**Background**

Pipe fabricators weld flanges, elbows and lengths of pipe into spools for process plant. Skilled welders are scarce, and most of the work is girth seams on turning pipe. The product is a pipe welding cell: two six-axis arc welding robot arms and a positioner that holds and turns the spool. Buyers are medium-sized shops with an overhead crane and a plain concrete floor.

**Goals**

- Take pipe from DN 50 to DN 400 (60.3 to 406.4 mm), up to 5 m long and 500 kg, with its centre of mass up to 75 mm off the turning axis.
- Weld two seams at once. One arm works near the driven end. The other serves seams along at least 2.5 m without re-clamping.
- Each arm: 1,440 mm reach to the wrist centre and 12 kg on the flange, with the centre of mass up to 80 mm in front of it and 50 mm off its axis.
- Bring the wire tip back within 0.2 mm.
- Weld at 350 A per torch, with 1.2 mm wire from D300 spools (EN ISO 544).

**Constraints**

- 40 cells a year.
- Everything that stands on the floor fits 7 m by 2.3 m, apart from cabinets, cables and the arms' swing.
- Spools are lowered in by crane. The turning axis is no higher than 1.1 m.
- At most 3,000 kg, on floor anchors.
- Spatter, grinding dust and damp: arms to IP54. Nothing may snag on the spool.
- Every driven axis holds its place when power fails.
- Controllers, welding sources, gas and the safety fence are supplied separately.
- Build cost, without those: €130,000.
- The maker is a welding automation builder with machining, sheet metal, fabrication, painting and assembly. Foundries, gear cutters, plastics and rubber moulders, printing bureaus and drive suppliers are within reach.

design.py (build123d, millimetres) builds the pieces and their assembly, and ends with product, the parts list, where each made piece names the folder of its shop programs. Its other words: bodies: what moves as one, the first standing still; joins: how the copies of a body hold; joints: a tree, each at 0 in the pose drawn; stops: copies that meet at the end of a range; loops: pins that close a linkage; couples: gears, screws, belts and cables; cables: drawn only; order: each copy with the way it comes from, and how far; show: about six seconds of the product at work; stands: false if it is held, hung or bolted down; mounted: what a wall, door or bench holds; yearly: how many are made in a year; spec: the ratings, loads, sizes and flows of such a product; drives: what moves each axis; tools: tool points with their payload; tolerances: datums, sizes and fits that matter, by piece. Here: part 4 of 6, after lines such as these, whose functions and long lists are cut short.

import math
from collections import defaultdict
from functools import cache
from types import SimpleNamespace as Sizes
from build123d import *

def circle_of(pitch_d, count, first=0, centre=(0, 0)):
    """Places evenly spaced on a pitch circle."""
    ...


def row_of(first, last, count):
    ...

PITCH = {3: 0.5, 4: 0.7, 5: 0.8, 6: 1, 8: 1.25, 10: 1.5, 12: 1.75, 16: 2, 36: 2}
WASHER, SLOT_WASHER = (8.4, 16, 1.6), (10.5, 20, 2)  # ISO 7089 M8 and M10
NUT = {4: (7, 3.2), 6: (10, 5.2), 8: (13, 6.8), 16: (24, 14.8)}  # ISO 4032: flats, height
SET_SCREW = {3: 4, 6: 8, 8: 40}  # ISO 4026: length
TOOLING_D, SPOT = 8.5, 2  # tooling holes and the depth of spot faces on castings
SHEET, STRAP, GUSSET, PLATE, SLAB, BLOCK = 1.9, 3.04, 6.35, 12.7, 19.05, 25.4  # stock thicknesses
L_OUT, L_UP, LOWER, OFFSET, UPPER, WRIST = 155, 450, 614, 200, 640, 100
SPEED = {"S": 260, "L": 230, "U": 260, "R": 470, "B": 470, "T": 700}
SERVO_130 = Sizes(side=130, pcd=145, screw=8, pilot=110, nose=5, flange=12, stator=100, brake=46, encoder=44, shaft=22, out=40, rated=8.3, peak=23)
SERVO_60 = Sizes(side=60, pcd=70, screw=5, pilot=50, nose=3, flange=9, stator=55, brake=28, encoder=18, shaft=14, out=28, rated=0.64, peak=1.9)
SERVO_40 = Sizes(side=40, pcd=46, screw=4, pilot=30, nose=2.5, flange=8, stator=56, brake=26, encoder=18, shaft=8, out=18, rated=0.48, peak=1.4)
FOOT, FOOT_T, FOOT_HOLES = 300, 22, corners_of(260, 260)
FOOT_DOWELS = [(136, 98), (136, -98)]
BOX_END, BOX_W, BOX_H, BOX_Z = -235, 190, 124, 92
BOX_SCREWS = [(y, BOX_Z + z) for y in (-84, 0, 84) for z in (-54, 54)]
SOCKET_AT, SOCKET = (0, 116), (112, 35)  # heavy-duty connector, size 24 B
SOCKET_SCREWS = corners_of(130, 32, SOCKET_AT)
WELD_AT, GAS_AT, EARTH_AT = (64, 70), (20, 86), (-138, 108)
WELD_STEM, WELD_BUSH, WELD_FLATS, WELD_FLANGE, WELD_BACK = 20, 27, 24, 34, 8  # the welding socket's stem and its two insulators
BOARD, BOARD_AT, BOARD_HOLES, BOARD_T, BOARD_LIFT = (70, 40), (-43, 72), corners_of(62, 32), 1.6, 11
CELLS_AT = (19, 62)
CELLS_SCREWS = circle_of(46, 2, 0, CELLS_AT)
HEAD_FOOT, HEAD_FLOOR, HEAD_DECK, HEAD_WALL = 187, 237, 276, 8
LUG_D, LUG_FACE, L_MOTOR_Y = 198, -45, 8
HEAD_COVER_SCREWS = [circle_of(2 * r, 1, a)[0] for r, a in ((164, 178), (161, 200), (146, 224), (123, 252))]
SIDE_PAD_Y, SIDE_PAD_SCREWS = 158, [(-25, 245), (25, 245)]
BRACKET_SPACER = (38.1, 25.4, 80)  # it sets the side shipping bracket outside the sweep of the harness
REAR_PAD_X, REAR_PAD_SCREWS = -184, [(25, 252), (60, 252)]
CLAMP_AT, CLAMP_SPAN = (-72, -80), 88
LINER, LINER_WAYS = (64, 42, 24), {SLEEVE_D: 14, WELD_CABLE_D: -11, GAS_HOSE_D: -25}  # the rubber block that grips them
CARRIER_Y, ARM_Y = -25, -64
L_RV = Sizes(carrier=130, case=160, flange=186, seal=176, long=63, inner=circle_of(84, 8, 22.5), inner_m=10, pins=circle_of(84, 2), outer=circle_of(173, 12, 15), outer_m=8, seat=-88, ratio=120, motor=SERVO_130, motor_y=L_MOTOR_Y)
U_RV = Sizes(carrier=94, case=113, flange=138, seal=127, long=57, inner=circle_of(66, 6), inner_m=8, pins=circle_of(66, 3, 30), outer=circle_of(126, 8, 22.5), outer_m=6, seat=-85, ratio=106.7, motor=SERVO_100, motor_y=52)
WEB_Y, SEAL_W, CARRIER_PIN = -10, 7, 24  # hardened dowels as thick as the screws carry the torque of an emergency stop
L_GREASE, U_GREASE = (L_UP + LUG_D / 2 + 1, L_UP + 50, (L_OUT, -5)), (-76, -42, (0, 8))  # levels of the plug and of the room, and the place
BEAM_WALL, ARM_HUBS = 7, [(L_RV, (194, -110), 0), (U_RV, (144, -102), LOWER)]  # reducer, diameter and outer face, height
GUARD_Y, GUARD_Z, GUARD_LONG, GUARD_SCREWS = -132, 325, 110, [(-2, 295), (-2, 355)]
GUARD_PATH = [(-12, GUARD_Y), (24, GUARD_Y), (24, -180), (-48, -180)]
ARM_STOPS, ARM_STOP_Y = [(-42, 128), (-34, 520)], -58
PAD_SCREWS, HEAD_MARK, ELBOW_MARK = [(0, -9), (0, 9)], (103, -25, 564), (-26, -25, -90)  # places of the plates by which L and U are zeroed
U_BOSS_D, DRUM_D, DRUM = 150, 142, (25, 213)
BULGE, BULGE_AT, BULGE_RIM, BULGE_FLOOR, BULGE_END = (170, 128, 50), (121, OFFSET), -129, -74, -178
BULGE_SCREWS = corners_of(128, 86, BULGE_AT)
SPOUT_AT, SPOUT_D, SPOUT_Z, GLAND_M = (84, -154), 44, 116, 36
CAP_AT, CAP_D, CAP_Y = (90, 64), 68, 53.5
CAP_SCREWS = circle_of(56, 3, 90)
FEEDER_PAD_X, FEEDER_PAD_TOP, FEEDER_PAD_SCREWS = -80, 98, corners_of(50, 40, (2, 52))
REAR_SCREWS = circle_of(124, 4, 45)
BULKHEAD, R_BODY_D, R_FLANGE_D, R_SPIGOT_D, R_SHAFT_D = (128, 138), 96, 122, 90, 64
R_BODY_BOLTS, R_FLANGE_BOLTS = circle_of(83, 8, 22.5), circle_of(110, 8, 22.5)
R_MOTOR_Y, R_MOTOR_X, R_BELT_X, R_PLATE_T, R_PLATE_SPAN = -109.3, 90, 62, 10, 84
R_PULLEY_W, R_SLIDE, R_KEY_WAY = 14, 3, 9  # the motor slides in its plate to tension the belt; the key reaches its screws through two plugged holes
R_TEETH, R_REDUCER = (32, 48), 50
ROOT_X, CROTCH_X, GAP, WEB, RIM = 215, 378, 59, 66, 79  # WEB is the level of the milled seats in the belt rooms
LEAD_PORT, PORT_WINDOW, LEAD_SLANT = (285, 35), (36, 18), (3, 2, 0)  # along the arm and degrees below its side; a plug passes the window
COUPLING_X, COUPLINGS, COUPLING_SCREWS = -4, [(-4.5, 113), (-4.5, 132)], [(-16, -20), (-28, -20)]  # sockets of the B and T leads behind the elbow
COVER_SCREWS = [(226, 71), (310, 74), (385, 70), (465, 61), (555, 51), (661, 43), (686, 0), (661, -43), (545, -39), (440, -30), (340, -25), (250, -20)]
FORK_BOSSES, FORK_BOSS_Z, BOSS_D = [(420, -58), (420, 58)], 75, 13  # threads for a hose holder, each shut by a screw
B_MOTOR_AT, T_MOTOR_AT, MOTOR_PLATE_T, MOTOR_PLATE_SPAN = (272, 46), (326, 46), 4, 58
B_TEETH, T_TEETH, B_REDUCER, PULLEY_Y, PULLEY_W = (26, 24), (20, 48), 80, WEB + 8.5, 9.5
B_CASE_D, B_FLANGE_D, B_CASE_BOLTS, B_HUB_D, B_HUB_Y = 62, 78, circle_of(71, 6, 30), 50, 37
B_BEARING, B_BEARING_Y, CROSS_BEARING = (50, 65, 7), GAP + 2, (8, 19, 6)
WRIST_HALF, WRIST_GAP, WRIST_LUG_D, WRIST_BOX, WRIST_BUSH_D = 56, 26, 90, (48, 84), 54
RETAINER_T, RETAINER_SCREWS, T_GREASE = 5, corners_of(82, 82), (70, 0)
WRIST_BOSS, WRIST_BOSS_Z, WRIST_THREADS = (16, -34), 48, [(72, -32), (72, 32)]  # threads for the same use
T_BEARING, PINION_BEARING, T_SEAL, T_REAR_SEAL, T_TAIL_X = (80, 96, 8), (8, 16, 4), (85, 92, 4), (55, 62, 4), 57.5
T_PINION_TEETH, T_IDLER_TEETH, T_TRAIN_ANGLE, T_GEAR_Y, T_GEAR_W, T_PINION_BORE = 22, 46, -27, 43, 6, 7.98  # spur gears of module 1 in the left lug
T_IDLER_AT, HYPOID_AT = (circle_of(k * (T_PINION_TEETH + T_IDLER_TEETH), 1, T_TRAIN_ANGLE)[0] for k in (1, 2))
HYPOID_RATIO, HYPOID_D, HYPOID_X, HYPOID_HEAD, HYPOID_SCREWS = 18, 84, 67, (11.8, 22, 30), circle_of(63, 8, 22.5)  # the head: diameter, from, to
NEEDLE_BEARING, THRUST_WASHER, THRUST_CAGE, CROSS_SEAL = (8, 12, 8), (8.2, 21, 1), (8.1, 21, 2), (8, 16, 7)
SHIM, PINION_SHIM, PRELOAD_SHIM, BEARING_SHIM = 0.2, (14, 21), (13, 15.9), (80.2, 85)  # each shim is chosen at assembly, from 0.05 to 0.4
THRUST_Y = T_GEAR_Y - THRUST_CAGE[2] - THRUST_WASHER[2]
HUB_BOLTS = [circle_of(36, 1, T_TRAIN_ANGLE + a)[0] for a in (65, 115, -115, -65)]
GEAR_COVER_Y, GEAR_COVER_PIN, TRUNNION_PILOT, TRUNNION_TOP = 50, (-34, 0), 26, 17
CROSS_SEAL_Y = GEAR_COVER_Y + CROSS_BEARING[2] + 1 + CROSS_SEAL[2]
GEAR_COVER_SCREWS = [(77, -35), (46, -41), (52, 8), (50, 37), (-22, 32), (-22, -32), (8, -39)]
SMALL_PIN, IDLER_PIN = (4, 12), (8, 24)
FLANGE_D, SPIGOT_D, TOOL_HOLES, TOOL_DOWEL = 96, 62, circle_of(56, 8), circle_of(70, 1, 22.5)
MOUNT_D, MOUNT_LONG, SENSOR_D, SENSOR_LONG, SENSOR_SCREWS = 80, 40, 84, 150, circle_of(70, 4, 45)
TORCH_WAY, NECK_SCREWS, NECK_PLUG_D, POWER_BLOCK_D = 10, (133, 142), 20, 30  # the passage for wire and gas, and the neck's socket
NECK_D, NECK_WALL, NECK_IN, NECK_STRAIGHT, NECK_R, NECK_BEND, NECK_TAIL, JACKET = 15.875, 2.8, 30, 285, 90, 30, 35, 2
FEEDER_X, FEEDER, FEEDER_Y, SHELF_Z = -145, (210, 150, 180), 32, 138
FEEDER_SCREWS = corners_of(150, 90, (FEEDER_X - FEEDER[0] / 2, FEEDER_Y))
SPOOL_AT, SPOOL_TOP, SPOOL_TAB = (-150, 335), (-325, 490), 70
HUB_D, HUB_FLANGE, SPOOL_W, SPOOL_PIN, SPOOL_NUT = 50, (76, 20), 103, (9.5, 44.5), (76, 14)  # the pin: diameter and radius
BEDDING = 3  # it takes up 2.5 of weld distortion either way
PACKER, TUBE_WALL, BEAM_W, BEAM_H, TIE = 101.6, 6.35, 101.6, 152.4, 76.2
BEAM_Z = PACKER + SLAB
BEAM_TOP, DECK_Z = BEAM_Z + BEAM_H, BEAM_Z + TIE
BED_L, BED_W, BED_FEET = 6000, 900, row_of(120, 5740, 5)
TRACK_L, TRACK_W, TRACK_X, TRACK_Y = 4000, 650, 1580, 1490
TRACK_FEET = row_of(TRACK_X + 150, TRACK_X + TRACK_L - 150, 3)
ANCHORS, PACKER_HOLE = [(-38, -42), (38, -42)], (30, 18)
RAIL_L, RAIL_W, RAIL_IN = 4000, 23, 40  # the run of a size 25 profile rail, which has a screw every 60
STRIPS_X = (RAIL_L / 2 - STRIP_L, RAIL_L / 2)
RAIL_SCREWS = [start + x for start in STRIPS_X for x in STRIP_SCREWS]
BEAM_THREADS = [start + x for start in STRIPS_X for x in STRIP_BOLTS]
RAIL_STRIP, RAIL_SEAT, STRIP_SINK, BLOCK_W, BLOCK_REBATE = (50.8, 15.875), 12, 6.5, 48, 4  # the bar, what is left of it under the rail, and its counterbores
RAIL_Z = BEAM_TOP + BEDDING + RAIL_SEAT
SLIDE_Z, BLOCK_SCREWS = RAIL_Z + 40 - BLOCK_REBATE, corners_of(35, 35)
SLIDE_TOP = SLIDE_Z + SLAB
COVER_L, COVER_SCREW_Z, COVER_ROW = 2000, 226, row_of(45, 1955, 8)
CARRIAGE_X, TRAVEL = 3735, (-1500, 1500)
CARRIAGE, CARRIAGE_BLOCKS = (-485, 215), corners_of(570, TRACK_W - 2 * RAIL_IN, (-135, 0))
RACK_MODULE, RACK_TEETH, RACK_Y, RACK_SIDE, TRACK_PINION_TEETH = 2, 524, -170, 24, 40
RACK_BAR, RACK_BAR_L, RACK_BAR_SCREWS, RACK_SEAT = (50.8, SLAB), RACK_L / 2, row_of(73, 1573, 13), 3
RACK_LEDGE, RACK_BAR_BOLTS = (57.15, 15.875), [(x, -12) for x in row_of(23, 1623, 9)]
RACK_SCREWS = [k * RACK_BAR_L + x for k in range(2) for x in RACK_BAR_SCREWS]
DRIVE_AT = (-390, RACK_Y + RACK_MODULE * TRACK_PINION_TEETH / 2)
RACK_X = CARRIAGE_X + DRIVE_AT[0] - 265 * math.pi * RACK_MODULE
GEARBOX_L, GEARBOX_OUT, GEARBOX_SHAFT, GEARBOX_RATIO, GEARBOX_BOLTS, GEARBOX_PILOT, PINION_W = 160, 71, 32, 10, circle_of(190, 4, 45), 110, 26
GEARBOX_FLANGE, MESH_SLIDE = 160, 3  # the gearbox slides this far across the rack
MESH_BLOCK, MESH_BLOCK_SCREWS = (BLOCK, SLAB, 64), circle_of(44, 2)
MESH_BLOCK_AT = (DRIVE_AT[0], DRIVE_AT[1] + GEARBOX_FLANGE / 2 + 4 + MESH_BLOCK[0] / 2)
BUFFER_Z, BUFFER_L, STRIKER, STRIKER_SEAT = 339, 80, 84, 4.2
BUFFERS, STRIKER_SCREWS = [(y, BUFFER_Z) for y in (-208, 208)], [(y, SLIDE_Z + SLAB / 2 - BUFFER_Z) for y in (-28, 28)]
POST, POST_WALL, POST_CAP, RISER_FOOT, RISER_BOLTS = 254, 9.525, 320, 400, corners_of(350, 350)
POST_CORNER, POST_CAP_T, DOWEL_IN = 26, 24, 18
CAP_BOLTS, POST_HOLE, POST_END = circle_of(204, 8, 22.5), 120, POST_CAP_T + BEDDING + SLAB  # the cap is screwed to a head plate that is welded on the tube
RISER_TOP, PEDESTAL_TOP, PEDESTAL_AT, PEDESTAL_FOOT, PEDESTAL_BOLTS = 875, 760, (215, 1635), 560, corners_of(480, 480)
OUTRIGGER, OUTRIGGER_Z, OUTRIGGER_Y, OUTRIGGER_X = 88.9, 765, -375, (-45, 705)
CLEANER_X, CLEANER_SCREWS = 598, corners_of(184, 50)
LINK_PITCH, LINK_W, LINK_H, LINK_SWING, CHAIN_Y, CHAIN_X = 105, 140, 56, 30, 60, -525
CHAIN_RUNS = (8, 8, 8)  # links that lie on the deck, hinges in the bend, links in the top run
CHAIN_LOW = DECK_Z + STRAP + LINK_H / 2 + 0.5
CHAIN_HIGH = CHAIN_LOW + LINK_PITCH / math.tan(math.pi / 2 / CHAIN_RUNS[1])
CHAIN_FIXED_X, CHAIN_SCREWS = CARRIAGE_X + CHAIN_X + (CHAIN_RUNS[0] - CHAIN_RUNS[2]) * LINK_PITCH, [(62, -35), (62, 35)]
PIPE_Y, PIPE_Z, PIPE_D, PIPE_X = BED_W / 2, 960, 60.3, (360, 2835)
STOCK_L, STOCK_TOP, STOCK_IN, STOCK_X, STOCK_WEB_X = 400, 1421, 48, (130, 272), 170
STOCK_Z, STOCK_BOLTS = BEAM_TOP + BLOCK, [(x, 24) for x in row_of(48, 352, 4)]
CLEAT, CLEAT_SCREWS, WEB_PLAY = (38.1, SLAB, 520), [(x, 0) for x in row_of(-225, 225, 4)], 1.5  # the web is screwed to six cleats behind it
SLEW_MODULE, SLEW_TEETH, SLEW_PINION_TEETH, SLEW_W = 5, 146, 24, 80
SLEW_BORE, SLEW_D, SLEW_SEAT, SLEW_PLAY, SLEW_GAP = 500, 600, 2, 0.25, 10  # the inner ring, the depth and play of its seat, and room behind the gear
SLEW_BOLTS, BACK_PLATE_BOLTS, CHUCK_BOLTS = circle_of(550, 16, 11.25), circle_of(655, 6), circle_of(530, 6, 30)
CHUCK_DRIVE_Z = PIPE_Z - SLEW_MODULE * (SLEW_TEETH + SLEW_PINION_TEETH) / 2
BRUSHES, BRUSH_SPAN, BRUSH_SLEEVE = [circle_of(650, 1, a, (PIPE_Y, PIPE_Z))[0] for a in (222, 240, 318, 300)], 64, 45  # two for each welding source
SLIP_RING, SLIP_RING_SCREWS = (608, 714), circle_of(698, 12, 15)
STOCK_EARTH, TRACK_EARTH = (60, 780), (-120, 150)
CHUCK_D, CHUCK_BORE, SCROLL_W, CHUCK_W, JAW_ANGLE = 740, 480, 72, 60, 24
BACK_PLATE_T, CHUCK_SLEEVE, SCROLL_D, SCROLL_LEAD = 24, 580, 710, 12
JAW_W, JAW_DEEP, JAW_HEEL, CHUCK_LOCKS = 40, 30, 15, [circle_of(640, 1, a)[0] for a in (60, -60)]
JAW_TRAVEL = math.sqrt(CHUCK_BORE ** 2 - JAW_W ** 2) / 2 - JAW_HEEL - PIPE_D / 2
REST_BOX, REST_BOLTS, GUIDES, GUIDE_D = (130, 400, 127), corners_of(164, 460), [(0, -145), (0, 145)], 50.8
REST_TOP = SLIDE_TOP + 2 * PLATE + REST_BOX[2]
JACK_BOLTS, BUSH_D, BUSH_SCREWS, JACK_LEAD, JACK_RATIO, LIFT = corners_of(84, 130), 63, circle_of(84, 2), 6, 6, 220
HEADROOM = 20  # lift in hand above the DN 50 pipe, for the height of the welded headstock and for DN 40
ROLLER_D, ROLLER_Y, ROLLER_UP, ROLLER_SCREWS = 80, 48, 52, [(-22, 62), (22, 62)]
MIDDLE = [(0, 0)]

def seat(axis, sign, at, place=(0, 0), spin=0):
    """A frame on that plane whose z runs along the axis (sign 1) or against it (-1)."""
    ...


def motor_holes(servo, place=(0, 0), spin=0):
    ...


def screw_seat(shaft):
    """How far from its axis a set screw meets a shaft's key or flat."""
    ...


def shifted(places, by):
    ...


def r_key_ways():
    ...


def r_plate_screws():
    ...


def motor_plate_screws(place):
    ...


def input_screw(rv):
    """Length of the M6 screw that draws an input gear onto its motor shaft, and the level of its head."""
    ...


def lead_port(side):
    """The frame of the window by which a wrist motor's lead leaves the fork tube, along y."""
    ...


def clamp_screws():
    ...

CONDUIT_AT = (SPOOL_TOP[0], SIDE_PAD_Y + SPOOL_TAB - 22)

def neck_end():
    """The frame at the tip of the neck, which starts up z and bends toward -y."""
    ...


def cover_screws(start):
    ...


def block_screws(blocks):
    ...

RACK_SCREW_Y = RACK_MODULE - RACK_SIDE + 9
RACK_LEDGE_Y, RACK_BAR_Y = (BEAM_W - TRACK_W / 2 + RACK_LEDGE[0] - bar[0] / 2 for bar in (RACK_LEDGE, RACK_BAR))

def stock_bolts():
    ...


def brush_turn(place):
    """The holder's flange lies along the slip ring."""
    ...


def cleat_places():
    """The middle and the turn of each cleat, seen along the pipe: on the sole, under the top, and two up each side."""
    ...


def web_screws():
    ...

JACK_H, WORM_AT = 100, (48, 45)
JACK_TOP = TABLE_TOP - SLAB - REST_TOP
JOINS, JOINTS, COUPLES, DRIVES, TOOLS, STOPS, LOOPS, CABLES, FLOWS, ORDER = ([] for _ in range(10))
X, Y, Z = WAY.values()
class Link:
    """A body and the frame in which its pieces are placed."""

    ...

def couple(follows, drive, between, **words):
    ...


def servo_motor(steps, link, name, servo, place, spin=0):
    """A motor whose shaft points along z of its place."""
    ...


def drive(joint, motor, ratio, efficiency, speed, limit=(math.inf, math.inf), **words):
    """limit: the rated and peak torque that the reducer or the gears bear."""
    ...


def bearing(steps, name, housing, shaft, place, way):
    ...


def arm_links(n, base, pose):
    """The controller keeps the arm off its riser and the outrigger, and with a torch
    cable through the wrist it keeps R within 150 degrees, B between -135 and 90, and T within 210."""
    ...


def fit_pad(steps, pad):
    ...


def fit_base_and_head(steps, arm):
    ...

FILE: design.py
def fit_connectors(steps, arm):
    plate, group = arm.base.moved(seat("x", 1, BOX_END - STRAP)), []
    plate.fit(group, "Connector plate")
    plate.fit(group, "Robot socket", seat("z", -1, 0, SOCKET_AT), -Z)
    plate.screws(group, 4, 12, "z", -1, -4, SOCKET_SCREWS)
    plate.put(group, [plate.copy("Nut M4", Pos(*place, STRAP)) for place in SOCKET_SCREWS])
    plate.fit(group, "Gas union", seat("z", -1, 0, GAS_AT), -Z)
    plate.fit(group, "Union nut", Pos(*GAS_AT, STRAP))
    plate.put(group, [plate.copy(piece, seat("z", -1, 0, WELD_AT)) for piece in ("Socket housing", "Welding socket")], -Z)
    plate.fit(group, "Socket cup", Pos(*WELD_AT, STRAP))
    plate.fit(group, "Socket nut", Pos(*WELD_AT, STRAP + WELD_BACK))
    plate.put(group, [plate.copy("Board pillar", Pos(*place, STRAP)) for place in shifted(BOARD_HOLES, BOARD_AT)])
    plate.fit(group, "Backup board", Pos(*BOARD_AT, STRAP + BOARD_LIFT))
    plate.screws(group, 3, 6, "z", 1, STRAP + BOARD_LIFT + BOARD_T, shifted(BOARD_HOLES, BOARD_AT))
    plate.fit(group, "Battery pack", Pos(*CELLS_AT, STRAP))
    plate.screws(group, 3, 6, "z", 1, STRAP + 3, CELLS_SCREWS)
    plate.mount(steps, f"connectors {arm.n}", group, -Z)
    plate.screws(steps, 5, 12, "z", -1, 0, BOX_SCREWS)


def fit_cycloidal(steps, name, rv, housing, casting, place, lower, lower_place, limit):
    """The carrier and the motor are bolted to the housing; the case turns with the lower arm. The carrier comes with its blind pin holes drilled small.
    Once it is bolted, they are reamed from the motor's side through the holes of the web, the chips are sucked out, and the dowels are driven in."""
    face, geared = seat("y", -1, CARRIER_Y, place), []
    housing.fit(steps, f"{name[0]} seal", seat("y", 1, LUG_FACE, place), -Y, press=casting)
    case, carrier = housing.put(steps, [lower.copy(f"{name[0]} reducer case", seat("y", -1, CARRIER_Y, lower_place)), housing.copy(f"{name[0]} reducer carrier", face)], -Y, 300)
    if rv is U_RV:  # the heads would sink into the aluminium
        housing.put(steps, [housing.copy("Washer", seat("y", 1, WEB_Y, bolt)) for bolt in rv.inner], Y)
    housing.screws(steps, rv.inner_m, 30, "y", 1, WEB_Y + WASHER[2] * (rv is U_RV), shifted(rv.inner, place))
    for pin in rv.pins:
        housing.fit(steps, f"{name[0]} dowel", face * Pos(*pin, -CARRIER_PIN / 2), Y, press=carrier)
    motor = servo_motor(geared, housing, name, rv.motor, seat("y", -1, rv.motor_y, place, 90))
    gear = motor.rotor.fit(geared, f"{name[0]} reducer input gear", Pos(0, 0, rv.motor_y - CARRIER_Y))
    long, head_y = input_screw(rv)
    motor.rotor.screws(geared, 6, long, "z", 1, rv.motor_y - head_y, more=20)
    motor.case.mount(steps, f"{name} motor", geared, -Z)
    motor.case.screws(steps, rv.motor.screw, 25 if rv is L_RV else 20, "z", -1, -rv.motor.flange, motor_holes(rv.motor))
    couple(motor.rotor.body, name, (gear, case if rv is L_RV else carrier), ratio=rv.ratio, unit=True)
    drive(name, motor, rv.ratio, 0.8, SPEED[name[0]], limit)
    return motor


def belt_drive(steps, link, piece, motor_at, driven_at, axis, sign, at, way, **words):
    frame = seat(axis, sign, at, motor_at)
    toward = (frame.inverse() * seat(axis, sign, at, driven_at)).position
    return link.put(steps, [link.copy(piece, frame * Rot(0, 0, math.degrees(math.atan2(toward.Y, toward.X))))], way, 40, **words)[0]


def fit_pulley(steps, shaft, piece, z, d=8, wide=PULLEY_W, way=Z):
    """A set screw holds it on the shaft's flat or key."""
    pulley = shaft.fit(steps, piece, Pos(0, 0, z), way)
    shaft.set_screw(steps, 3, screw_seat(d), z + wide / 2)
    return pulley


def fit_wrist_motor(steps, arm, letter, side, place, driven, driven_pulley):
    upper, name, group = arm.upper, f"{letter}{arm.n}", []
    plate = upper.moved(seat("y", side, side * WEB, place))
    plate.fit(group, "Wrist motor plate")
    motor = servo_motor(group, plate, name, SERVO_40, Rot(0, 0, 90 * (1 - side)))
    motor.plug = plate.moved(seat("z", -1, -SERVO_40.stator - SERVO_40.brake - SERVO_40.encoder - 1, spin=-45 * side))
    group[-1]["put"].append(motor.plug.copy("Servo 40 plug"))
    plate.screws(group, 4, 10, "z", 1, MOTOR_PLATE_T, motor_holes(SERVO_40))
    pulley = fit_pulley(group, motor.rotor, f"{letter} motor pulley", PULLEY_Y - WEB)
    plate.mount(steps, f"{name} motor", group)
    plate.screws(steps, 4, 12, "z", 1, MOTOR_PLATE_T, motor_plate_screws((0, 0)))  # tightened once the belt is on and the plate drawn back in its slots
    belt = belt_drive(steps, upper, f"{letter} belt", place, (UPPER, 0), "y", side, side * (PULLEY_Y + 0.25), Y * side)  # the driven pulley has no flanges
    couple(motor.rotor.body, driven.body, (pulley, driven_pulley), belt=belt)
    return motor


def gear_shaft(wrist, name, place, spin=0):
    """A shaft of the spur train; x points along the train."""
    return wrist.spindle(name, seat("y", 1, 0, place, spin - T_TRAIN_ANGLE))


def wrist_group(arm):
    wrist, flange, name, steps, hypoid, idling, spindle, sealed = arm.wrist, arm.flange.moved(seat("x", 1, -WRIST)), f"T{arm.n}", [], [], [], [], []
    body, floor = wrist.fit(steps, "Wrist body"), T_GEAR_Y - 1
    wrist.fit(steps, "Wrist bush", seat("x", 1, WRIST_BOX[0] - 0.5), X, press=body)
    wrist.fit(steps, "T rear seal", seat("x", 1, T_TAIL_X + 1), X, press=body)
    output, arm.idler = gear_shaft(wrist, f"{name} pinion", HYPOID_AT), gear_shaft(wrist, f"{name} idler", T_IDLER_AT, 180 / T_IDLER_TEETH)
    shaft = output.fit(hypoid, "Hypoid pinion")
    train = wrist.moved(seat("y", 1, 0, HYPOID_AT))
    train.fit(hypoid, "Needle bearing", Pos(0, 0, THRUST_Y - NEEDLE_BEARING[2]), press=body)
    train.put(hypoid, [train.copy("Thrust washer", Pos(0, 0, THRUST_Y)), output.copy("Thrust cage", Pos(0, 0, THRUST_Y + THRUST_WASHER[2]))])
    pinion = output.fit(hypoid, "T pinion", Pos(0, 0, T_GEAR_Y), press=shaft)
    output.fit(hypoid, "T spacer", Pos(0, 0, T_GEAR_Y + T_GEAR_W))
    tail_cup, tail = bearing(hypoid, "Pinion bearing", wrist, output, seat("y", 1, GEAR_COVER_Y, HYPOID_AT), Y)
    train.fit(steps, "Pinion shim", Pos(0, 0, THRUST_Y - SHIM))
    wrist.mount(steps, f"{name} pinion shaft", hypoid, Y)
    wrist.fit(steps, "Idler pin", seat("y", 1, floor - 10, T_IDLER_AT), Y, press=body)
    wrist.fit(steps, "Small dowel", seat("y", 1, GEAR_COVER_Y - SMALL_PIN[1] / 2, GEAR_COVER_PIN), Y, press=body)
    wrist.fit(steps, "T spacer", seat("y", 1, floor, T_IDLER_AT), Y)
    arm.idler_gear = arm.idler.fit(idling, "T idler", Pos(0, 0, T_GEAR_Y))
    cup, _ = bearing(idling, "Cross bearing", arm.idler, wrist, Pos(0, 0, T_GEAR_Y), Z)
    wrist.mount(steps, f"{name} idler gear", idling, Y)
    wrist.fit(steps, "T spacer", seat("y", 1, T_GEAR_Y + T_GEAR_W, T_IDLER_AT), Y)
    train.fit(steps, "Preload shim", Pos(0, 0, GEAR_COVER_Y + PINION_BEARING[2]))
    wrist.fit(steps, "Gear cover", way=Y, press=tail_cup)
    wrist.screws(steps, 3, 10, "y", 1, WRIST_HALF - 3, GEAR_COVER_SCREWS)
    hollow = flange.fit(spindle, "Tool flange")
    retainer = wrist.fit(sealed, "Bearing retainer", seat("x", 1, WRIST_BOX[1]))
    wrist.fit(sealed, "T seal", seat("x", -1, WRIST_BOX[1] + RETAINER_T), X, press=retainer)
    wrist.mount(spindle, f"{name} retainer", sealed, -X)
    flange.fit(spindle, "Bearing shim", Pos(0, 0, WRIST_BOX[1]), -Z)  # it makes up what the inner ring lacks of its full width
    outer, inner = bearing(spindle, "T bearing", wrist, flange, seat("x", 1, WRIST_BOX[1] - T_BEARING[2]), -X)
    flange.fit(spindle, "Ring shim", Pos(0, 0, WRIST_BOX[1] - T_BEARING[2] - SHIM), -Z)
    gear = flange.fit(spindle, "T ring gear", way=-Z)
    flange.screws(spindle, 3, 12, "z", -1, HYPOID_X + 3, HYPOID_SCREWS)
    wrist.mount(steps, f"{name} spindle", spindle, X)
    wrist.screws(steps, 4, 12, "x", 1, WRIST_BOX[1] + RETAINER_T, RETAINER_SCREWS)
    for side in (-1, 1):
        wrist.screws(steps, 6, 8, "z", side, side * (WRIST_HALF - SPOT), [T_GREASE])
    wrist.screws(steps, 5, 8, "z", 1, WRIST_BOSS_Z, [WRIST_BOSS])
    JOINS.extend([[tail, shaft, "press"], [cup, arm.idler_gear, "press"], [outer, body, "press"], [inner, hollow, "press"]])
    couple(output.body, name, (shaft, gear), ratio=HYPOID_RATIO, unit=True)  # a lapped pair that runs in the wrist's own bearings; its teeth are not drawn
    couple(arm.idler.body, output.body, (arm.idler_gear, pinion), ratio=-T_PINION_TEETH / T_IDLER_TEETH)
    return steps


def trunnion_group(arm):
    wrist, steps = arm.wrist, []
    arm.cross = cross = gear_shaft(wrist, f"T{arm.n} cross shaft", (0, 0))
    arm.trunnion = wrist.fit(steps, "Trunnion", seat("y", 1, WRIST_HALF))
    wrist.fit(steps, "Cross seal", seat("y", -1, CROSS_SEAL_Y), -Y, press=arm.trunnion)
    rings = [bearing(steps, "Cross bearing", wrist, cross, seat("y", 1, y), way) for y, way in ((GEAR_COVER_Y, -Y), (WRIST_HALF + TRUNNION_TOP - CROSS_BEARING[2], Y))]
    shaft = cross.fit(steps, "Cross shaft", press=[cone for _, cone in rings])
    cross.fit(steps, "T spacer", Pos(0, 0, T_GEAR_Y + T_GEAR_W), -Z)
    pinion = cross.fit(steps, "T pinion", Pos(0, 0, T_GEAR_Y), -Z, press=shaft)
    JOINS.extend([cup, arm.trunnion, "press"] for cup, _ in rings)
    couple(cross.body, arm.idler.body, (pinion, arm.idler_gear), ratio=-T_IDLER_TEETH / T_PINION_TEETH)
    return steps


def upper_arm_group(arm):
    upper, wrist, n, steps = arm.upper, arm.wrist, arm.n, []
    fork = upper.fit(steps, "Upper arm")
    upper.screws(steps, 5, 8, "z", 1, FORK_BOSS_Z, FORK_BOSSES)
    tube = upper.fit(steps, "Fork tube", way=-X, travel=200, glue=fork)
    upper.fit(steps, "Fork grommet", seat("x", 1, CROTCH_X - 7), X, 350, press=fork)
    upper.fit(steps, "R tube bush", seat("x", 1, ROOT_X + 5), -X, press=fork)
    for side, (x, z) in ((-1, B_MOTOR_AT), (1, T_MOTOR_AT)):  # each goes in by a motor's window
        port = upper.moved(lead_port(side))
        steps.append({"put": [port.copy("Port grommet")], "path": [port.way(Y * 3), upper.way(Y * side * 16), upper.way(Vector(x - LEAD_PORT[0], 0, z + 16)), upper.way(Y * side * 80)]})
        JOINS.append([steps[-1]["put"][0], tube, "press"])
    upper.mount(steps, f"wrist {n}", wrist_group(arm), X)
    right = seat("y", -1, 0, (UPPER, 0))
    wave = upper.spindle(f"B{n} wave generator", right)
    _, output, generator = upper.put(steps, [upper.copy("B reducer case", right), wrist.copy("B reducer output", seat("y", -1, 0)), wave.copy("B wave generator")], -Y)
    upper.screws(steps, 4, 10, "y", -1, -WEB - 4, shifted(B_CASE_BOLTS, (UPPER, 0)))
    wrist.screws(steps, 5, 20, "y", 1, -WRIST_GAP, HUB_BOLTS, beside=Z * 160)
    outer, inner = bearing(steps, "B bearing", upper, wrist, seat("y", 1, B_BEARING_Y, (UPPER, 0)), Y)
    upper.mount(steps, f"trunnion {n}", trunnion_group(arm), Y)
    wrist.screws(steps, 6, 35, "y", 1, WRIST_HALF + TRUNNION_TOP - 6, HUB_BOLTS)
    JOINS.extend([[outer, fork, "press"], [arm.trunnion, inner, "press"]])
    arm.b_motor = fit_wrist_motor(steps, arm, "B", -1, B_MOTOR_AT, wave, fit_pulley(steps, wave, "B driven pulley", PULLEY_Y))
    arm.t_motor = fit_wrist_motor(steps, arm, "T", 1, T_MOTOR_AT, arm.cross, fit_pulley(steps, arm.cross, "T driven pulley", PULLEY_Y))
    couple(wave.body, f"B{n}", (generator, output), ratio=-B_REDUCER, unit=True)
    drive(f"B{n}", arm.b_motor, B_REDUCER * B_TEETH[1] / B_TEETH[0], 0.7, SPEED["B"], (29, 56))
    drive(f"T{n}", arm.t_motor, T_TEETH[1] / T_TEETH[0] * HYPOID_RATIO, 0.6, SPEED["T"], (11, 25), **{"with": f"B{n}"})
    for side, hand in ((-1, "Right"), (1, "Left")):
        upper.fit(steps, f"{hand} cheek cover", way=Y * side)
        upper.screws(steps, 4, 12, "y", side, side * (RIM + 4), COVER_SCREWS)
    face = seat("x", 1, BULKHEAD[1], (0, OFFSET))
    arm.r_wave = arm.elbow.spindle(f"R{n} wave generator", face * Rot(0, 0, 180))
    _, output, arm.r_generator = upper.put(steps, [arm.elbow.copy("R reducer body", face), upper.copy("R reducer output", seat("x", 1, BULKHEAD[1])), arm.r_wave.copy("R wave generator")], -X)
    upper.screws(steps, 5, 30, "x", -1, ROOT_X - 20, R_FLANGE_BOLTS)
    couple(arm.r_wave.body, f"R{n}", (arm.r_generator, output), ratio=-R_REDUCER, unit=True)
    return steps


def elbow_group(arm):
    elbow, name, drum_at, steps, plated, tubed, covered, coupled = arm.elbow, f"R{arm.n}", (0, OFFSET), [], [], [], [], []
    housing = elbow.fit(steps, "Elbow housing")
    elbow.fit(steps, "Grommet", way=-X, press=housing)
    fit_pad(steps, elbow.moved(seat("y", 1, ELBOW_MARK[1], ELBOW_MARK[::2])))
    arm.u_motor = fit_cycloidal(steps, f"U{arm.n}", U_RV, elbow, housing, (0, 0), arm.lower, (0, LOWER), (245, 612))
    elbow.screws(steps, 6, 8, "z", -1, U_GREASE[0], U_GREASE[2:])
    elbow.fit(steps, "R seal", seat("x", -1, DRUM[1], drum_at), X, press=housing)
    elbow.mount(steps, f"upper arm {arm.n}", upper_arm_group(arm), X)
    elbow.screws(steps, 5, 20, "x", -1, BULKHEAD[0], shifted(R_BODY_BOLTS, drum_at))
    driven = fit_pulley(steps, arm.r_wave, "R driven pulley", R_BELT_X - BULKHEAD[1], R_SHAFT_D, R_PULLEY_W, -Z)
    plate = elbow.moved(seat("x", -1, R_MOTOR_X, (R_MOTOR_Y, OFFSET)))
    plate.fit(plated, "R motor plate")
    arm.r_motor = motor = servo_motor(plated, plate, name, SERVO_60, Rot(0, 0, 90))
    plate.screws(plated, 5, 12, "z", 1, 4.5, motor_holes(SERVO_60))
    pulley = fit_pulley(plated, motor.rotor, "R motor pulley", SERVO_60.out - R_PULLEY_W, SERVO_60.shaft, R_PULLEY_W)
    elbow.mount(steps, f"{name} motor", plated, -Y)
    elbow.screws(steps, 5, 18, "y", -1, BULGE_FLOOR - 8, r_plate_screws())
    belt = belt_drive(steps, elbow, "R belt", (R_MOTOR_Y, OFFSET), drum_at, "x", 1, R_BELT_X + 1, -X, in_place="threaded")  # looped over the motor's pulley, then slid onto the flangeless one
    for place in r_key_ways():
        elbow.fit(steps, "Blanking plug", seat("x", 1, BULGE_AT[0] - BULGE[0] / 2 - 1.7, place), -X, press=housing)
    couple(motor.rotor.body, arm.r_wave.body, (pulley, driven), belt=belt)
    drive(name, motor, R_REDUCER * R_TEETH[1] / R_TEETH[0], 0.7, SPEED["R"], (43, 96))
    rear = elbow.moved(seat("x", -1, DRUM[0], drum_at))
    cover = rear.fit(tubed, "Rear cover")
    elbow.fit(tubed, "R guard tube", seat("x", 1, DRUM[0], drum_at), X, glue=cover)  # with a slow retaining compound, which sets once the far end lies in its bush
    rear.mount(steps, f"{name} guard", tubed)
    rear.screws(steps, 4, 12, "z", 1, 4, REAR_SCREWS)
    elbow.fit(covered, "Motor cover")
    elbow.fit(covered, "Harness gland", seat("z", -1, SPOUT_Z, SPOUT_AT), -Z)
    elbow.mount(steps, f"{name} cover", covered, -Y)
    elbow.screws(steps, 5, 35, "y", -1, BULGE_RIM - 25, BULGE_SCREWS)
    elbow.fit(steps, "Elbow cap", seat("y", 1, CAP_Y, CAP_AT), Y)
    elbow.screws(steps, 4, 12, "y", 1, CAP_Y + 4, shifted(CAP_SCREWS, CAP_AT))
    elbow.fit(coupled, "Coupling bracket")
    arm.couplings = [elbow.moved(seat("x", -1, COUPLING_X, place)) for place in COUPLINGS]
    for piece, z, way in (("Lead socket", 0, -Z), ("Coupling nut", SHEET, Z), ("Lead plug", 8, Z)):
        for coupling in arm.couplings:
            coupling.fit(coupled, piece, Pos(0, 0, z), way, 30)
    elbow.mount(steps, f"wrist couplings {arm.n}", coupled, Z)
    elbow.screws(steps, 4, 10, "z", 1, FEEDER_PAD_TOP + SHEET, COUPLING_SCREWS)
    return steps


def fit_welding_gear(steps, arm):
    head, elbow, n, shelved, spooled, pinned, necked = arm.head, arm.elbow, arm.n, [], [], [], []
    shelf = elbow.fit(shelved, "Feeder shelf")
    for y in (FEEDER_Y - 70 + GUSSET, FEEDER_Y + 62):
        elbow.fit(shelved, "Feeder gusset", seat("y", -1, y), -Z, weld=shelf)
    elbow.mount(steps, f"feeder bracket {n}", shelved, -X)
    elbow.screws(steps, 8, 20, "x", -1, FEEDER_PAD_X - GUSSET, FEEDER_PAD_SCREWS)
    elbow.fit(steps, "Wire feeder")
    elbow.screws(steps, 8, 16, "z", -1, SHELF_Z - GUSSET, FEEDER_SCREWS, more=200)
    head.fit(spooled, "Spool arm")
    stud = head.moved(seat("y", 1, SIDE_PAD_Y + GUSSET, SPOOL_AT, 90))
    hub = stud.joint(f"spool {n}", f"spool hub {n}", Location(), holds_by=[f"Spool spindle-{n}", f"Spool hub-{n}"])
    stud.put(spooled, [stud.copy("Spool spindle"), hub.copy("Spool hub")])
    hub.fit(spooled, "Spool nut", Pos(0, 0, HUB_FLANGE[1] + SPOOL_W))
    head.screws(spooled, 12, 25, "y", -1, SIDE_PAD_Y, [SPOOL_AT])
    head.fit(spooled, "Conduit fitting", Pos(*CONDUIT_AT, SPOOL_TOP[1]))
    head.mount(steps, f"spool holder {n}", spooled, Y)
    head.screws(steps, 8, 16, "y", 1, SIDE_PAD_Y + GUSSET, SIDE_PAD_SCREWS)
    torch = arm.flange.moved(seat("x", 1, 0))
    mount = torch.fit(pinned, "Torch mount")
    for z, way in ((-2, -Z), (MOUNT_LONG, Z)):
        torch.fit(pinned, "Small dowel", Pos(*TOOL_DOWEL[0], z - SMALL_PIN[1] / 2), way, press=mount)
    torch.mount(steps, f"torch mount {n}", pinned)
    torch.screws(steps, 4, 30, "z", 1, 23, TOOL_HOLES[::2])
    sensor = torch.moved(Pos(0, 0, MOUNT_LONG))
    sensor.put(steps, [sensor.copy("Shock sensor"), sensor.copy("Sensor boot"), sensor.copy("Power block")])
    sensor.screws(steps, 4, 40, "z", 1, 30, SENSOR_SCREWS, more=100)
    neck = sensor.moved(Pos(0, 0, SENSOR_LONG - NECK_IN))
    tube, tip = neck.fit(necked, "Torch neck"), neck.moved(neck_end())
    neck.fit(necked, "Neck plug", way=-Z, solder=tube)  # silver brazed by torch, in a jig that squares the flat to the bend
    necked.append({"put": [neck.copy("Neck jacket")], "along": tube})
    diffuser = tip.fit(necked, "Gas diffuser")
    insulator = tip.fit(necked, "Nozzle insulator", press=diffuser)
    tip.fit(necked, "Contact tip", Pos(0, 0, 42))
    tip.fit(necked, "Gas nozzle", clamp=insulator)
    neck.mount(steps, f"torch neck {n}", necked)
    for z in NECK_SCREWS:
        sensor.set_screw(steps, 6, NECK_PLUG_D / 2, z)
    FLOWS.append({"of": "argon", "bar": 0.01, "in": sensor.at(0, 0, 0), "out": tip.at(5.5, 0, 72), "bore": 2})  # shielding gas, open at the nozzle
    TOOLS.append({"on": f"Tool flange-{n}", "at": torch.at(0, 0, 0), "payload_kg": 12})

def fit_arm(n, base, pose):
    arm, steps = arm_links(n, base, pose), []
    head, lower = arm.head, arm.lower
    fit_base_and_head(steps, arm)
    fit_connectors(steps, arm)
    head.screws(steps, 6, 8, "z", 1, L_GREASE[0], L_GREASE[2:])
    head.fit(steps, "Head cover", Pos(0, 0, HEAD_DECK))
    head.screws(steps, 5, 16, "z", 1, HEAD_DECK + GUSSET, HEAD_COVER_SCREWS)
    arm.clamp = head.moved(Pos(*CLAMP_AT, HEAD_DECK + GUSSET))
    liner = arm.clamp.fit(steps, "Clamp liner")
    arm.clamp.fit(steps, "Harness clamp", clamp=liner)
    head.screws(steps, 5, 8, "z", 1, HEAD_DECK + GUSSET + SHEET, clamp_screws())
    limb = []
    lower.fit(limb, "Lower arm")
    for place in ARM_STOPS:
        fit_pad(limb, lower.moved(seat("y", 1, ARM_STOP_Y, place)))
    guard = lower.fit(limb, "Harness guard", way=-Y)
    lower.screws(limb, 6, 12, "y", -1, GUARD_Y - STRAP, GUARD_SCREWS)
    arm.guard = lower.moved(seat("y", -1, GUARD_Y - STRAP, (GUARD_PATH[1][0] - STRAP - LINER[0] / 2, GUARD_Z)))
    arm.guard.fit(limb, "Clamp liner", way=-X, glue=guard)
    lower.mount(steps, f"lower arm {n}", limb, -Y)
    lower.screws(steps, 8, 40, "y", -1, L_RV.seat, L_RV.outer)
    lower.mount(steps, f"elbow {n}", elbow_group(arm), Y, 400)
    lower.screws(steps, 6, 35, "y", -1, U_RV.seat, shifted(U_RV.outer, (0, LOWER)))
    for _, (_, outer), z in ARM_HUBS:
        lower.screws(steps, 6, 8, "y", -1, outer, [(0, z)])
    cap = f"Post cap-{n}"
    for place in FOOT_DOWELS:
        base.fit(ORDER, "Dowel", Pos(*place, -DOWEL_IN), press=cap)
    base.mount(ORDER, f"arm {n}", steps)
    for place in FOOT_HOLES:
        base.screws(ORDER, 16, 40, "z", 1, FOOT_T - SPOT, [place], beside=Vector(place))
    head.fit(ORDER, "Bracket spacer", Pos(0, -SIDE_PAD_Y - BRACKET_SPACER[0] / 2, SIDE_PAD_SCREWS[0][1]), -Y)
    head.fit(ORDER, "Side shipping bracket", seat("y", -1, -SIDE_PAD_Y - BRACKET_SPACER[0]), -Y)
    head.screws(ORDER, 8, 55, "y", -1, -SIDE_PAD_Y - BRACKET_SPACER[0] - GUSSET, SIDE_PAD_SCREWS)
    head.fit(ORDER, "Rear shipping bracket", seat("x", 1, REAR_PAD_X - GUSSET), -X)
    head.screws(ORDER, 8, 16, "x", -1, REAR_PAD_X - GUSSET, REAR_PAD_SCREWS)
    fit_welding_gear(ORDER, arm)
    return arm


FLOOR = Link("frame", Location())
ACROSS, UPRIGHT = Rot(0, 0, 90), Rot(0, -90, 0)  # for tubes, which are drawn along x


def both_sides(x, long, y, wide):
    """Frames on the outer faces of a bed's two beams, with y pointing inward."""
    return [FLOOR.moved(Pos(x, y - wide / 2)), FLOOR.moved(Pos(x + long, y + wide / 2) * Rot(0, 0, 180))]


def packer_under(link, place):
    return link.copy("Packer", Pos(place[0] + PACKER_HOLE[1], place[1] - PACKER_HOLE[0], PACKER / 2) * ACROSS)


def nut_in_packer(link, place):
    ORDER.append({"put": [link.copy("Nut M16", Pos(*place, PACKER - TUBE_WALL - NUT[16][1]))], "path": [link.way(-Z * 25), link.way(-Y * 80)]})


def fit_bed(name, steps, beams, y, wide, rail_x, feet, packed):
    """Welds feet to a frame, sets it on its packers and beds the rail strips on it."""
    sides, bolted = both_sides(rail_x, RAIL_L, y, wide), []
    for k, beam in enumerate(beams):
        for x in feet:
            foot = both_sides(x, 0, y, wide)[k]
            plate = foot.fit(steps, "Foot plate", Pos(0, 0, PACKER), -Z, weld=beam)
            foot.fit(steps, "Foot gusset", seat("x", 1, -PLATE / 2, (0, BEAM_Z)), -Y, weld=[beam, plate])
            bolted += [foot] * (x in packed)
    FLOOR.put(ORDER, [packer_under(foot, ANCHORS[0]) for foot in bolted])
    FLOOR.mount(ORDER, name, steps)
    FLOOR.put(ORDER, [foot.copy("Screw M16x45", Pos(*ANCHORS[0], BEAM_Z)) for foot in bolted], Z, 200)
    for foot in bolted:
        nut_in_packer(foot, ANCHORS[0])
    for beam, side in zip(beams, sides):
        for x in STRIPS_X:
            side.fit(ORDER, "Strip bedding", Pos(x, RAIL_IN, BEAM_TOP), glue=beam)
            side.fit(ORDER, "Rail strip", Pos(x, RAIL_IN, BEAM_TOP + BEDDING + RAIL_STRIP[1] / 2))
        side.screws(ORDER, 6, 16, "z", 1, RAIL_Z - STRIP_SINK, [(x, RAIL_IN) for x in BEAM_THREADS])
    return sides


def fit_guides(sides, slide, blocks):
    for side, sign in zip(sides, (-1, 1)):
        own = [place for place in blocks if place[1] * sign > 0]
        _, *riders = side.put(ORDER, [side.copy("Rail", Pos(0, RAIL_IN, RAIL_Z)), *(slide.copy("Guide block", Pos(*place, RAIL_Z)) for place in own)])
        hidden = [x for x in RAIL_SCREWS if any(abs(side.at(x, 0, 0)[0] - slide.at(*place, 0)[0]) < 50 for place in own)]
        for row in ([x for x in RAIL_SCREWS if x not in hidden], hidden):
            side.screws(ORDER, 6, 22, "z", 1, RAIL_Z + 13, [(x, RAIL_IN) for x in row])
        ORDER[-1]["aside"] = {block: [120, 0, 0] for block in riders}  # the blocks are pushed along for the screws under them


def fit_covers(sides):
    for side in sides:
        side.put(ORDER, [side.copy("Rail cover", Pos(k * COVER_L, 0)) for k in range(2)], Z, 200)
        side.screws(ORDER, 6, 10, "y", -1, -SHEET, cover_screws(0))


def fit_geared_servo(link, name, place, pinion_piece, spin, passes):
    """A servo on a planetary gearbox, with a pinion keyed to its output; a pinion that passes the plate's hole goes on first."""
    case, output, steps = link.moved(place), link.spindle(f"{name} pinion", place * Rot(0, 0, spin)), []
    motor = servo_motor(steps, case, name, SERVO_130, Pos(0, 0, -GEARBOX_L))
    _, shaft, sun = case.put(steps, [case.copy("Gearbox case"), output.copy("Gearbox output"), motor.rotor.copy("Gearbox input", Pos(0, 0, GEARBOX_L))])
    motor.case.screws(steps, 8, 25, "z", -1, -SERVO_130.flange, motor_holes(SERVO_130))
    case.mount(ORDER, f"{name} drive", steps, -Z, 150)
    for bolt in GEARBOX_BOLTS:
        ORDER.append({"put": [case.copy("Slot washer", seat("z", -1, -15, bolt))], "path": [case.way(-Z * 20), case.way(Vector(bolt) / 10), case.way(-Z * 360)]})
    case.screws(ORDER, 10, 35, "z", -1, -15 - SLOT_WASHER[2], GEARBOX_BOLTS, more=350)
    keyed = steps if passes else ORDER
    pinion = output.fit(keyed, pinion_piece, Pos(0, 0, GEARBOX_OUT - PINION_W))
    output.fit(keyed, "Pinion washer", Pos(0, 0, GEARBOX_OUT))
    output.screws(keyed, 12, 25, "z", 1, GEARBOX_OUT + GUSSET, more=150)
    couple(motor.rotor.body, output.body, (sun, shaft), ratio=GEARBOX_RATIO, unit=True)
    return motor, output, pinion


def fit_drag_chain(carriage):
    lying, bent, flying = CHAIN_RUNS
    anchor = FLOOR.moved(Pos(CHAIN_FIXED_X, TRACK_Y + CHAIN_Y, CHAIN_LOW))
    end = carriage.moved(Pos(CHAIN_X, CHAIN_Y, CHAIN_HIGH))
    parts, links = [anchor.copy("Chain fixed end"), end.copy("Chain moving end")], []
    link, step = anchor, Rot(0, 0, 180)  # the hinges are limp between the links' stops, on which the top run carries itself
    for k in range(lying + bent + flying - 1):
        turn = 180 / bent * (lying <= k < lying + bent)
        link = link.joint(f"chain {k + 1}", f"chain link {k + 1}", step * Rot(0, -turn, 0), -Y, range=[-3 * (k > 0) - turn, LINK_SWING - turn], limp=True)
        parts.append(link.copy("Chain link"))
        links.append(link)
        step = Pos(LINK_PITCH, 0)
    LOOPS.append({"between": [link.body, carriage.body], "at": end.at(0, 0, 0), "axis": [0, 1, 0]})
    for copy in parts:  # the links snap together, their cheeks springing over the pins
        FLOOR.put(ORDER, [copy], in_place="opened")
    for bracket in (anchor, end):
        bracket.screws(ORDER, 6, 16, "z", 1, 5.5 - LINK_H / 2, CHAIN_SCREWS)
    anchor.put(ORDER, [anchor.copy("Nut M6", Pos(*place, DECK_Z - CHAIN_LOW - NUT[6][1])) for place in CHAIN_SCREWS], -Z, 30)
    return links


def fit_post_cap(top, head):
    top.fit(ORDER, "Cap bedding", Pos(0, 0, -POST_CAP_T - BEDDING), glue=head)
    top.fit(ORDER, "Post cap", Pos(0, 0, -POST_CAP_T))
    top.screws(ORDER, 12, 45, "z", 1, BLOCK - POST_CAP_T, CAP_BOLTS)


def fit_track():
    steps, plated, riser, middle = [], [], [], FLOOR.moved(Pos(TRACK_X, TRACK_Y))
    near, far = both_sides(TRACK_X, TRACK_L, TRACK_Y, TRACK_W)
    beam_at = Pos(0, BEAM_W / 2, BEAM_Z + BEAM_H / 2)
    beams = [near.fit(steps, "Track beam", beam_at)]
    ties = [near.fit(steps, "Track tie", Pos(x, BEAM_W, BEAM_Z + TIE / 2) * ACROSS, Y, weld=beams) for x in row_of(150, TRACK_L - 150, 5)]
    beams.append(far.fit(steps, "Track beam", beam_at, -Y, weld=ties))
    for k in range(2):
        middle.fit(steps, "Track deck", Pos((k + 0.5) * TRACK_L / 2, 0, DECK_Z), weld=ties[2 * k:2 * k + 3])
    bars = [FLOOR.moved(Pos(RACK_X + k * RACK_BAR_L, TRACK_Y + RACK_BAR_Y, BEAM_TOP - RACK_BAR[1] - BEDDING)) for k in range(2)]
    ledges = [bar.fit(steps, "Rack ledge", Pos(0, RACK_LEDGE_Y - RACK_BAR_Y, -RACK_LEDGE[1] / 2), weld=beams[0]) for bar in bars]
    for x, way in ((-SLAB, -X), (TRACK_L, X)):
        middle.fit(steps, "Track end plate", seat("x", 1, x), way, weld=beams)
    sides = fit_bed("track bed", steps, beams, TRACK_Y, TRACK_W, TRACK_X, TRACK_FEET, TRACK_FEET)
    for x, sign in ((0, 1), (TRACK_L, -1)):
        middle.put(ORDER, [middle.copy("Buffer", seat("x", sign, x, place)) for place in BUFFERS], X * sign)
    for bar, ledge in zip(bars, ledges):
        bar.fit(ORDER, "Rack bedding", glue=ledge)
        bar.fit(ORDER, "Rack bar", Pos(0, 0, BEDDING + RACK_BAR[1] / 2))
        bar.screws(ORDER, 6, 35, "z", 1, BEDDING + RACK_BAR[1], RACK_BAR_BOLTS)
    pitch_line = FLOOR.moved(Pos(RACK_X, TRACK_Y + RACK_Y, BEAM_TOP - RACK_SEAT))
    rack = pitch_line.fit(ORDER, "Rack")
    pitch_line.screws(ORDER, 6, 30, "z", 1, RACK_SIDE - 7, [(x, RACK_SCREW_Y) for x in RACK_SCREWS])
    carriage = FLOOR.joint("track", "carriage", Pos(CARRIAGE_X, TRACK_Y), X, "slide", range=list(TRAVEL))
    fit_guides(sides, carriage, CARRIAGE_BLOCKS)
    carriage.fit(plated, "Carriage plate", Pos(0, 0, SLIDE_Z))
    for end, sign in zip(CARRIAGE, (-1, 1)):
        for place in BUFFERS:
            striker = carriage.moved(seat("x", sign, end, place, 90 - 90 * sign))
            striker.fit(plated, "Striker")
            striker.screws(plated, 8, 20, "z", 1, STRIKER_SEAT, STRIKER_SCREWS)
    carriage.mount(ORDER, "carriage plate", plated)
    carriage.screws(ORDER, 6, 22, "z", 1, SLIDE_TOP, block_screws(CARRIAGE_BLOCKS))
    fit_covers(sides)
    motor, output, pinion = fit_geared_servo(carriage, "track", seat("z", -1, SLIDE_TOP, DRIVE_AT, -90), "Track pinion", 0, True)
    block = carriage.moved(Pos(*MESH_BLOCK_AT, SLIDE_TOP + MESH_BLOCK[1] / 2))
    block.fit(ORDER, "Mesh block")
    block.screws(ORDER, 8, 30, "z", 1, MESH_BLOCK[1] / 2, MESH_BLOCK_SCREWS)
    block.fit(ORDER, "Set screw M8", seat("y", 1, DRIVE_AT[1] + GEARBOX_FLANGE / 2 - MESH_BLOCK_AT[1] + SET_SCREW[8]), Y, 50)
    block.fit(ORDER, "Nut M8", seat("y", 1, MESH_BLOCK[0] / 2), Y, 30)
    radius = RACK_MODULE * TRACK_PINION_TEETH / 2
    couple(output.body, "track", (pinion, rack), ratio=math.degrees(1 / radius))
    drive("track", motor, GEARBOX_RATIO * 1000 / radius, 0.9, 1000)
    foot = carriage.fit(riser, "Riser foot", Pos(0, 0, SLIDE_TOP))
    post = carriage.fit(riser, "Riser post", Pos(0, 0, SLIDE_TOP + BLOCK) * UPRIGHT, weld=foot)
    head = carriage.fit(riser, "Post head", Pos(0, 0, RISER_TOP - POST_END), weld=post)
    stub = carriage.fit(riser, "Outrigger stub", Pos(0, OUTRIGGER_Y + OUTRIGGER / 2, OUTRIGGER_Z) * ACROSS, -Y, weld=post)
    tube = carriage.fit(riser, "Outrigger", Pos(OUTRIGGER_X[0], OUTRIGGER_Y, OUTRIGGER_Z), -Y, weld=stub)
    for x, sign in zip(OUTRIGGER_X, (-1, 1)):
        carriage.fit(riser, "Outrigger cap", seat("x", sign, x, (OUTRIGGER_Y, OUTRIGGER_Z)), X * sign, weld=tube)
    carriage.fit(riser, "Chain bracket", Pos(0, 0, CHAIN_HIGH - LINK_H / 2 - 0.5 - PLATE), -X, weld=post)
    carriage.mount(ORDER, "riser", riser)
    carriage.screws(ORDER, 16, 45, "z", 1, SLIDE_TOP + BLOCK, RISER_BOLTS)
    fit_post_cap(carriage.moved(Pos(0, 0, RISER_TOP)), head)
    cleaner = carriage.moved(Pos(CLEANER_X, OUTRIGGER_Y, OUTRIGGER_Z + OUTRIGGER / 2))
    cleaner.put(ORDER, [cleaner.copy("Torch cleaner"), cleaner.copy("Cleaner head")])
    cleaner.screws(ORDER, 6, 16, "z", 1, 8, CLEANER_SCREWS)
    return Sizes(carriage=carriage, motor=motor, cleaner=cleaner, links=fit_drag_chain(carriage), earth=fit_earth_lug(Pos(TRACK_X, TRACK_Y) * seat("x", -1, -SLAB, TRACK_EARTH, -90)))


def fit_pedestal():
    pedestal, steps = FLOOR.moved(Pos(*PEDESTAL_AT) * Rot(0, 0, -90)), []
    foot = pedestal.fit(steps, "Pedestal foot", Pos(0, 0, PACKER))
    post = pedestal.fit(steps, "Pedestal post", Pos(0, 0, PACKER + BLOCK) * UPRIGHT, weld=foot)
    head = pedestal.fit(steps, "Post head", Pos(0, 0, PEDESTAL_TOP - POST_END), weld=post)
    pedestal.put(ORDER, [packer_under(pedestal, place) for place in PEDESTAL_BOLTS])
    pedestal.mount(ORDER, "pedestal", steps)
    pedestal.screws(ORDER, 16, 50, "z", 1, PACKER + BLOCK, PEDESTAL_BOLTS)
    for place in PEDESTAL_BOLTS:
        nut_in_packer(pedestal, place)
    top = pedestal.moved(Pos(0, 0, PEDESTAL_TOP))
    fit_post_cap(top, head)
    return top


def fit_earth_lug(place):
    """Its seat is masked from paint."""
    lug = FLOOR.moved(place)
    lug.fit(ORDER, "Earth lug")
    lug.screws(ORDER, 6, 12, "z", 1, 1)
    return lug


def fit_chuck(chuck):
    """The handles turn the scroll, which moves the three jaws together; it locks itself, and two screws secure it."""
    back, front = chuck.moved(Pos(0, 0, SLEW_W)), chuck.moved(Pos(0, 0, SLEW_W + SCROLL_W + CHUCK_W))
    back.fit(ORDER, "Chuck back plate")
    back.screws(ORDER, 12, 30, "z", 1, BACK_PLATE_T - 13, BACK_PLATE_BOLTS)
    wide_open = 360 * JAW_TRAVEL / SCROLL_LEAD
    hand_ring = back.joint("scroll", "scroll", Location(), range=[0, wide_open], holds_by=["Scroll lock-1", "Chuck scroll-1"], after={"lock 1": 360, "lock 2": 360})
    jaws = [front.joint(f"jaw {k + 1}", f"jaw {k + 1}", Rot(0, 0, 120 * k), X, "slide", range=[0, JAW_TRAVEL]).copy("Chuck jaw") for k in range(3)]
    scroll, body, *_ = back.put(ORDER, [hand_ring.copy("Chuck scroll"), back.copy("Chuck body", Pos(0, 0, SCROLL_W)), *jaws])
    front.screws(ORDER, 12, 120, "z", 1, -13, CHUCK_BOLTS, more=100)
    for n, jaw in enumerate(jaws, 1):
        couple(f"jaw {n}", "scroll", (jaw, scroll), ratio=SCROLL_LEAD / 360, unit=True)
        STOPS.extend([{"joint": f"jaw {n}", "at": 0, "between": [jaw, "Pipe-1"]}, {"joint": f"jaw {n}", "at": JAW_TRAVEL, "between": [jaw, body]}])
    for n, place in enumerate(CHUCK_LOCKS, 1):
        lock = front.joint(f"lock {n}", f"lock {n}", Pos(*place, -JAW_DEEP - 0.2) * Rot(0, 0, 60), Z, "screw", pitch=PITCH[12], range=[0, 20 * 360], comes_out=True).fit(ORDER, "Scroll lock")
        STOPS.append({"joint": f"lock {n}", "at": 0, "between": [lock, scroll]})


def fit_headstock():
    steps, slewing, axis_at = [], [], (PIPE_Y, PIPE_Z)
    sole = FLOOR.fit(steps, "Headstock sole", Pos(0, 0, BEAM_TOP))
    sides = [FLOOR.fit(steps, "Headstock side", seat("y", -1, y), way, weld=sole) for y, way in ((STOCK_IN + PLATE, -Y), (BED_W - STOCK_IN, Y))]
    top = FLOOR.fit(steps, "Headstock top", Pos(0, 0, STOCK_TOP - PLATE), weld=sides)
    faces = [FLOOR.moved(seat("x", 1, STOCK_WEB_X - BEDDING, *place)) for place in cleat_places()]
    cleats = [face.fit(steps, "Web cleat", Pos(0, 0, -CLEAT[1] / 2), -Z, 200, weld=plate) for face, plate in zip(faces, (sole, top, sides[0], sides[0], sides[1], sides[1]))]
    for face, cleat in zip(faces, cleats):
        face.fit(steps, "Web bedding", travel=300, glue=cleat)
    FLOOR.fit(steps, "Headstock web", seat("x", 1, STOCK_WEB_X), X, 300)
    FLOOR.screws(steps, 10, 35, "x", -1, STOCK_WEB_X - BEDDING - CLEAT[1], web_screws())
    FLOOR.mount(ORDER, "headstock", steps)
    FLOOR.screws(ORDER, 12, 50, "z", 1, STOCK_Z, stock_bolts())
    face = seat("x", 1, STOCK_WEB_X + BLOCK, axis_at)
    chuck = FLOOR.joint("chuck", "chuck", face * Rot(0, 0, JAW_ANGLE))
    _, gear = chuck.put(slewing, [FLOOR.copy("Slewing inner ring", face), chuck.copy("Slewing gear ring")])
    chuck.fit(slewing, "Slip ring", Pos(0, 0, SLEW_GAP - STRAP), -Z)
    chuck.put(slewing, [chuck.copy("Button screw M5x12", seat("z", -1, SLEW_GAP - STRAP, place)) for place in SLIP_RING_SCREWS], -Z, 14)
    chuck.mount(ORDER, "slewing bearing", slewing)
    FLOOR.screws(ORDER, 12, 45, "x", -1, STOCK_WEB_X, shifted(SLEW_BOLTS, axis_at))
    for place in BRUSHES:
        brush = FLOOR.moved(seat("x", 1, STOCK_WEB_X, place, brush_turn(place)))
        brush.put(ORDER, [brush.copy("Brush insulator"), brush.copy("Brush holder"), brush.copy("Return brush")], -Z)
        brush.screws(ORDER, 6, 20, "z", -1, -8, circle_of(BRUSH_SPAN, 2))
    ratio = SLEW_TEETH / SLEW_PINION_TEETH
    in_mesh = 180 / SLEW_PINION_TEETH - 90 - (JAW_ANGLE + 90) * ratio
    motor, output, pinion = fit_geared_servo(FLOOR, "chuck", seat("x", 1, STOCK_WEB_X, (PIPE_Y, CHUCK_DRIVE_Z), 180), "Chuck pinion", in_mesh, False)
    couple(output.body, "chuck", (pinion, gear), ratio=-ratio)
    drive("chuck", motor, GEARBOX_RATIO * ratio, 0.85, 120)
    fit_chuck(chuck)
    return Sizes(chuck=chuck, motor=motor, earth=fit_earth_lug(Pos(*STOCK_EARTH, STOCK_Z)))


def fit_rest(n, rest):
    steps, (wide, long, high), box_z = [], REST_BOX, SLIDE_TOP + PLATE + REST_BOX[2] / 2
    sole = rest.fit(steps, "Rest sole", Pos(0, 0, SLIDE_TOP))
    walls = [rest.fit(steps, "Rest side", seat("x", -sign, sign * wide / 2, (0, box_z)), weld=sole) for sign in (-1, 1)]
    walls += [rest.fit(steps, "Rest end", seat("y", -sign, sign * long / 2, (0, box_z)), Y * sign, weld=[sole, *walls]) for sign in (-1, 1)]
    rest.fit(steps, "Rest lid", Pos(0, 0, REST_TOP - PLATE), weld=walls)
    rest.mount(ORDER, f"rest box {n}", steps)
    rest.screws(ORDER, 10, 30, "z", 1, SLIDE_TOP + PLATE, REST_BOLTS)
    lid = rest.moved(Pos(0, 0, REST_TOP))
    table = lid.joint(f"lift {n}", f"rest table {n}", Location(), Z, "slide", range=[-LIFT, HEADROOM], holds_by=[f"Jack screw-{n}", f"Jack housing-{n}"])
    worm = lid.spindle(f"handwheel {n}", seat("x", 1, 0, WORM_AT))
    wheel = lid.spindle(f"jack nut {n}", Pos(0, 0, WORM_AT[1] - 12))
    housing, screw, nut, shaft = lid.put(ORDER, [lid.copy("Jack housing"), table.copy("Jack screw"), wheel.copy("Jack nut"), worm.copy("Jack worm")])
    lid.screws(ORDER, 8, 25, "z", 1, 14, JACK_BOLTS)
    worm.fit(ORDER, "Handwheel", Pos(0, 0, 76), Z, 40, press=shaft)  # and keyed
    couple(wheel.body, f"lift {n}", (nut, screw), ratio=-360 / JACK_LEAD, unit=True)
    couple(worm.body, wheel.body, (shaft, nut), ratio=JACK_RATIO, unit=True)
    STOPS.extend({"joint": f"lift {n}", "at": at, "between": [screw, housing]} for at in (-LIFT, HEADROOM))
    for place in GUIDES:
        lid.fit(ORDER, "Guide bush", Pos(*place))
        lid.screws(ORDER, 6, 20, "z", 1, 10, shifted(BUSH_SCREWS, place))
        table.fit(ORDER, "Guide post", seat("z", -1, JACK_TOP, place), Z, 200)
    table.fit(ORDER, "Rest table", Pos(0, 0, JACK_TOP))
    table.screws(ORDER, 12, 25, "z", 1, JACK_TOP + SLAB - 12.5, GUIDES + MIDDLE)
    for side, hand in ((1, "rear"), (-1, "front")):
        bracket = table.moved(Pos(0, side * ROLLER_Y, JACK_TOP + SLAB) * Rot(0, 0, 90 - 90 * side))
        roller = bracket.spindle(f"{hand} roller {n}", seat("x", 1, 0, (0, ROLLER_UP)))
        bracket.put(ORDER, [bracket.copy("Roller bracket"), roller.copy("Roller")])
        bracket.screws(ORDER, 10, 25, "z", 1, 10, ROLLER_SCREWS)
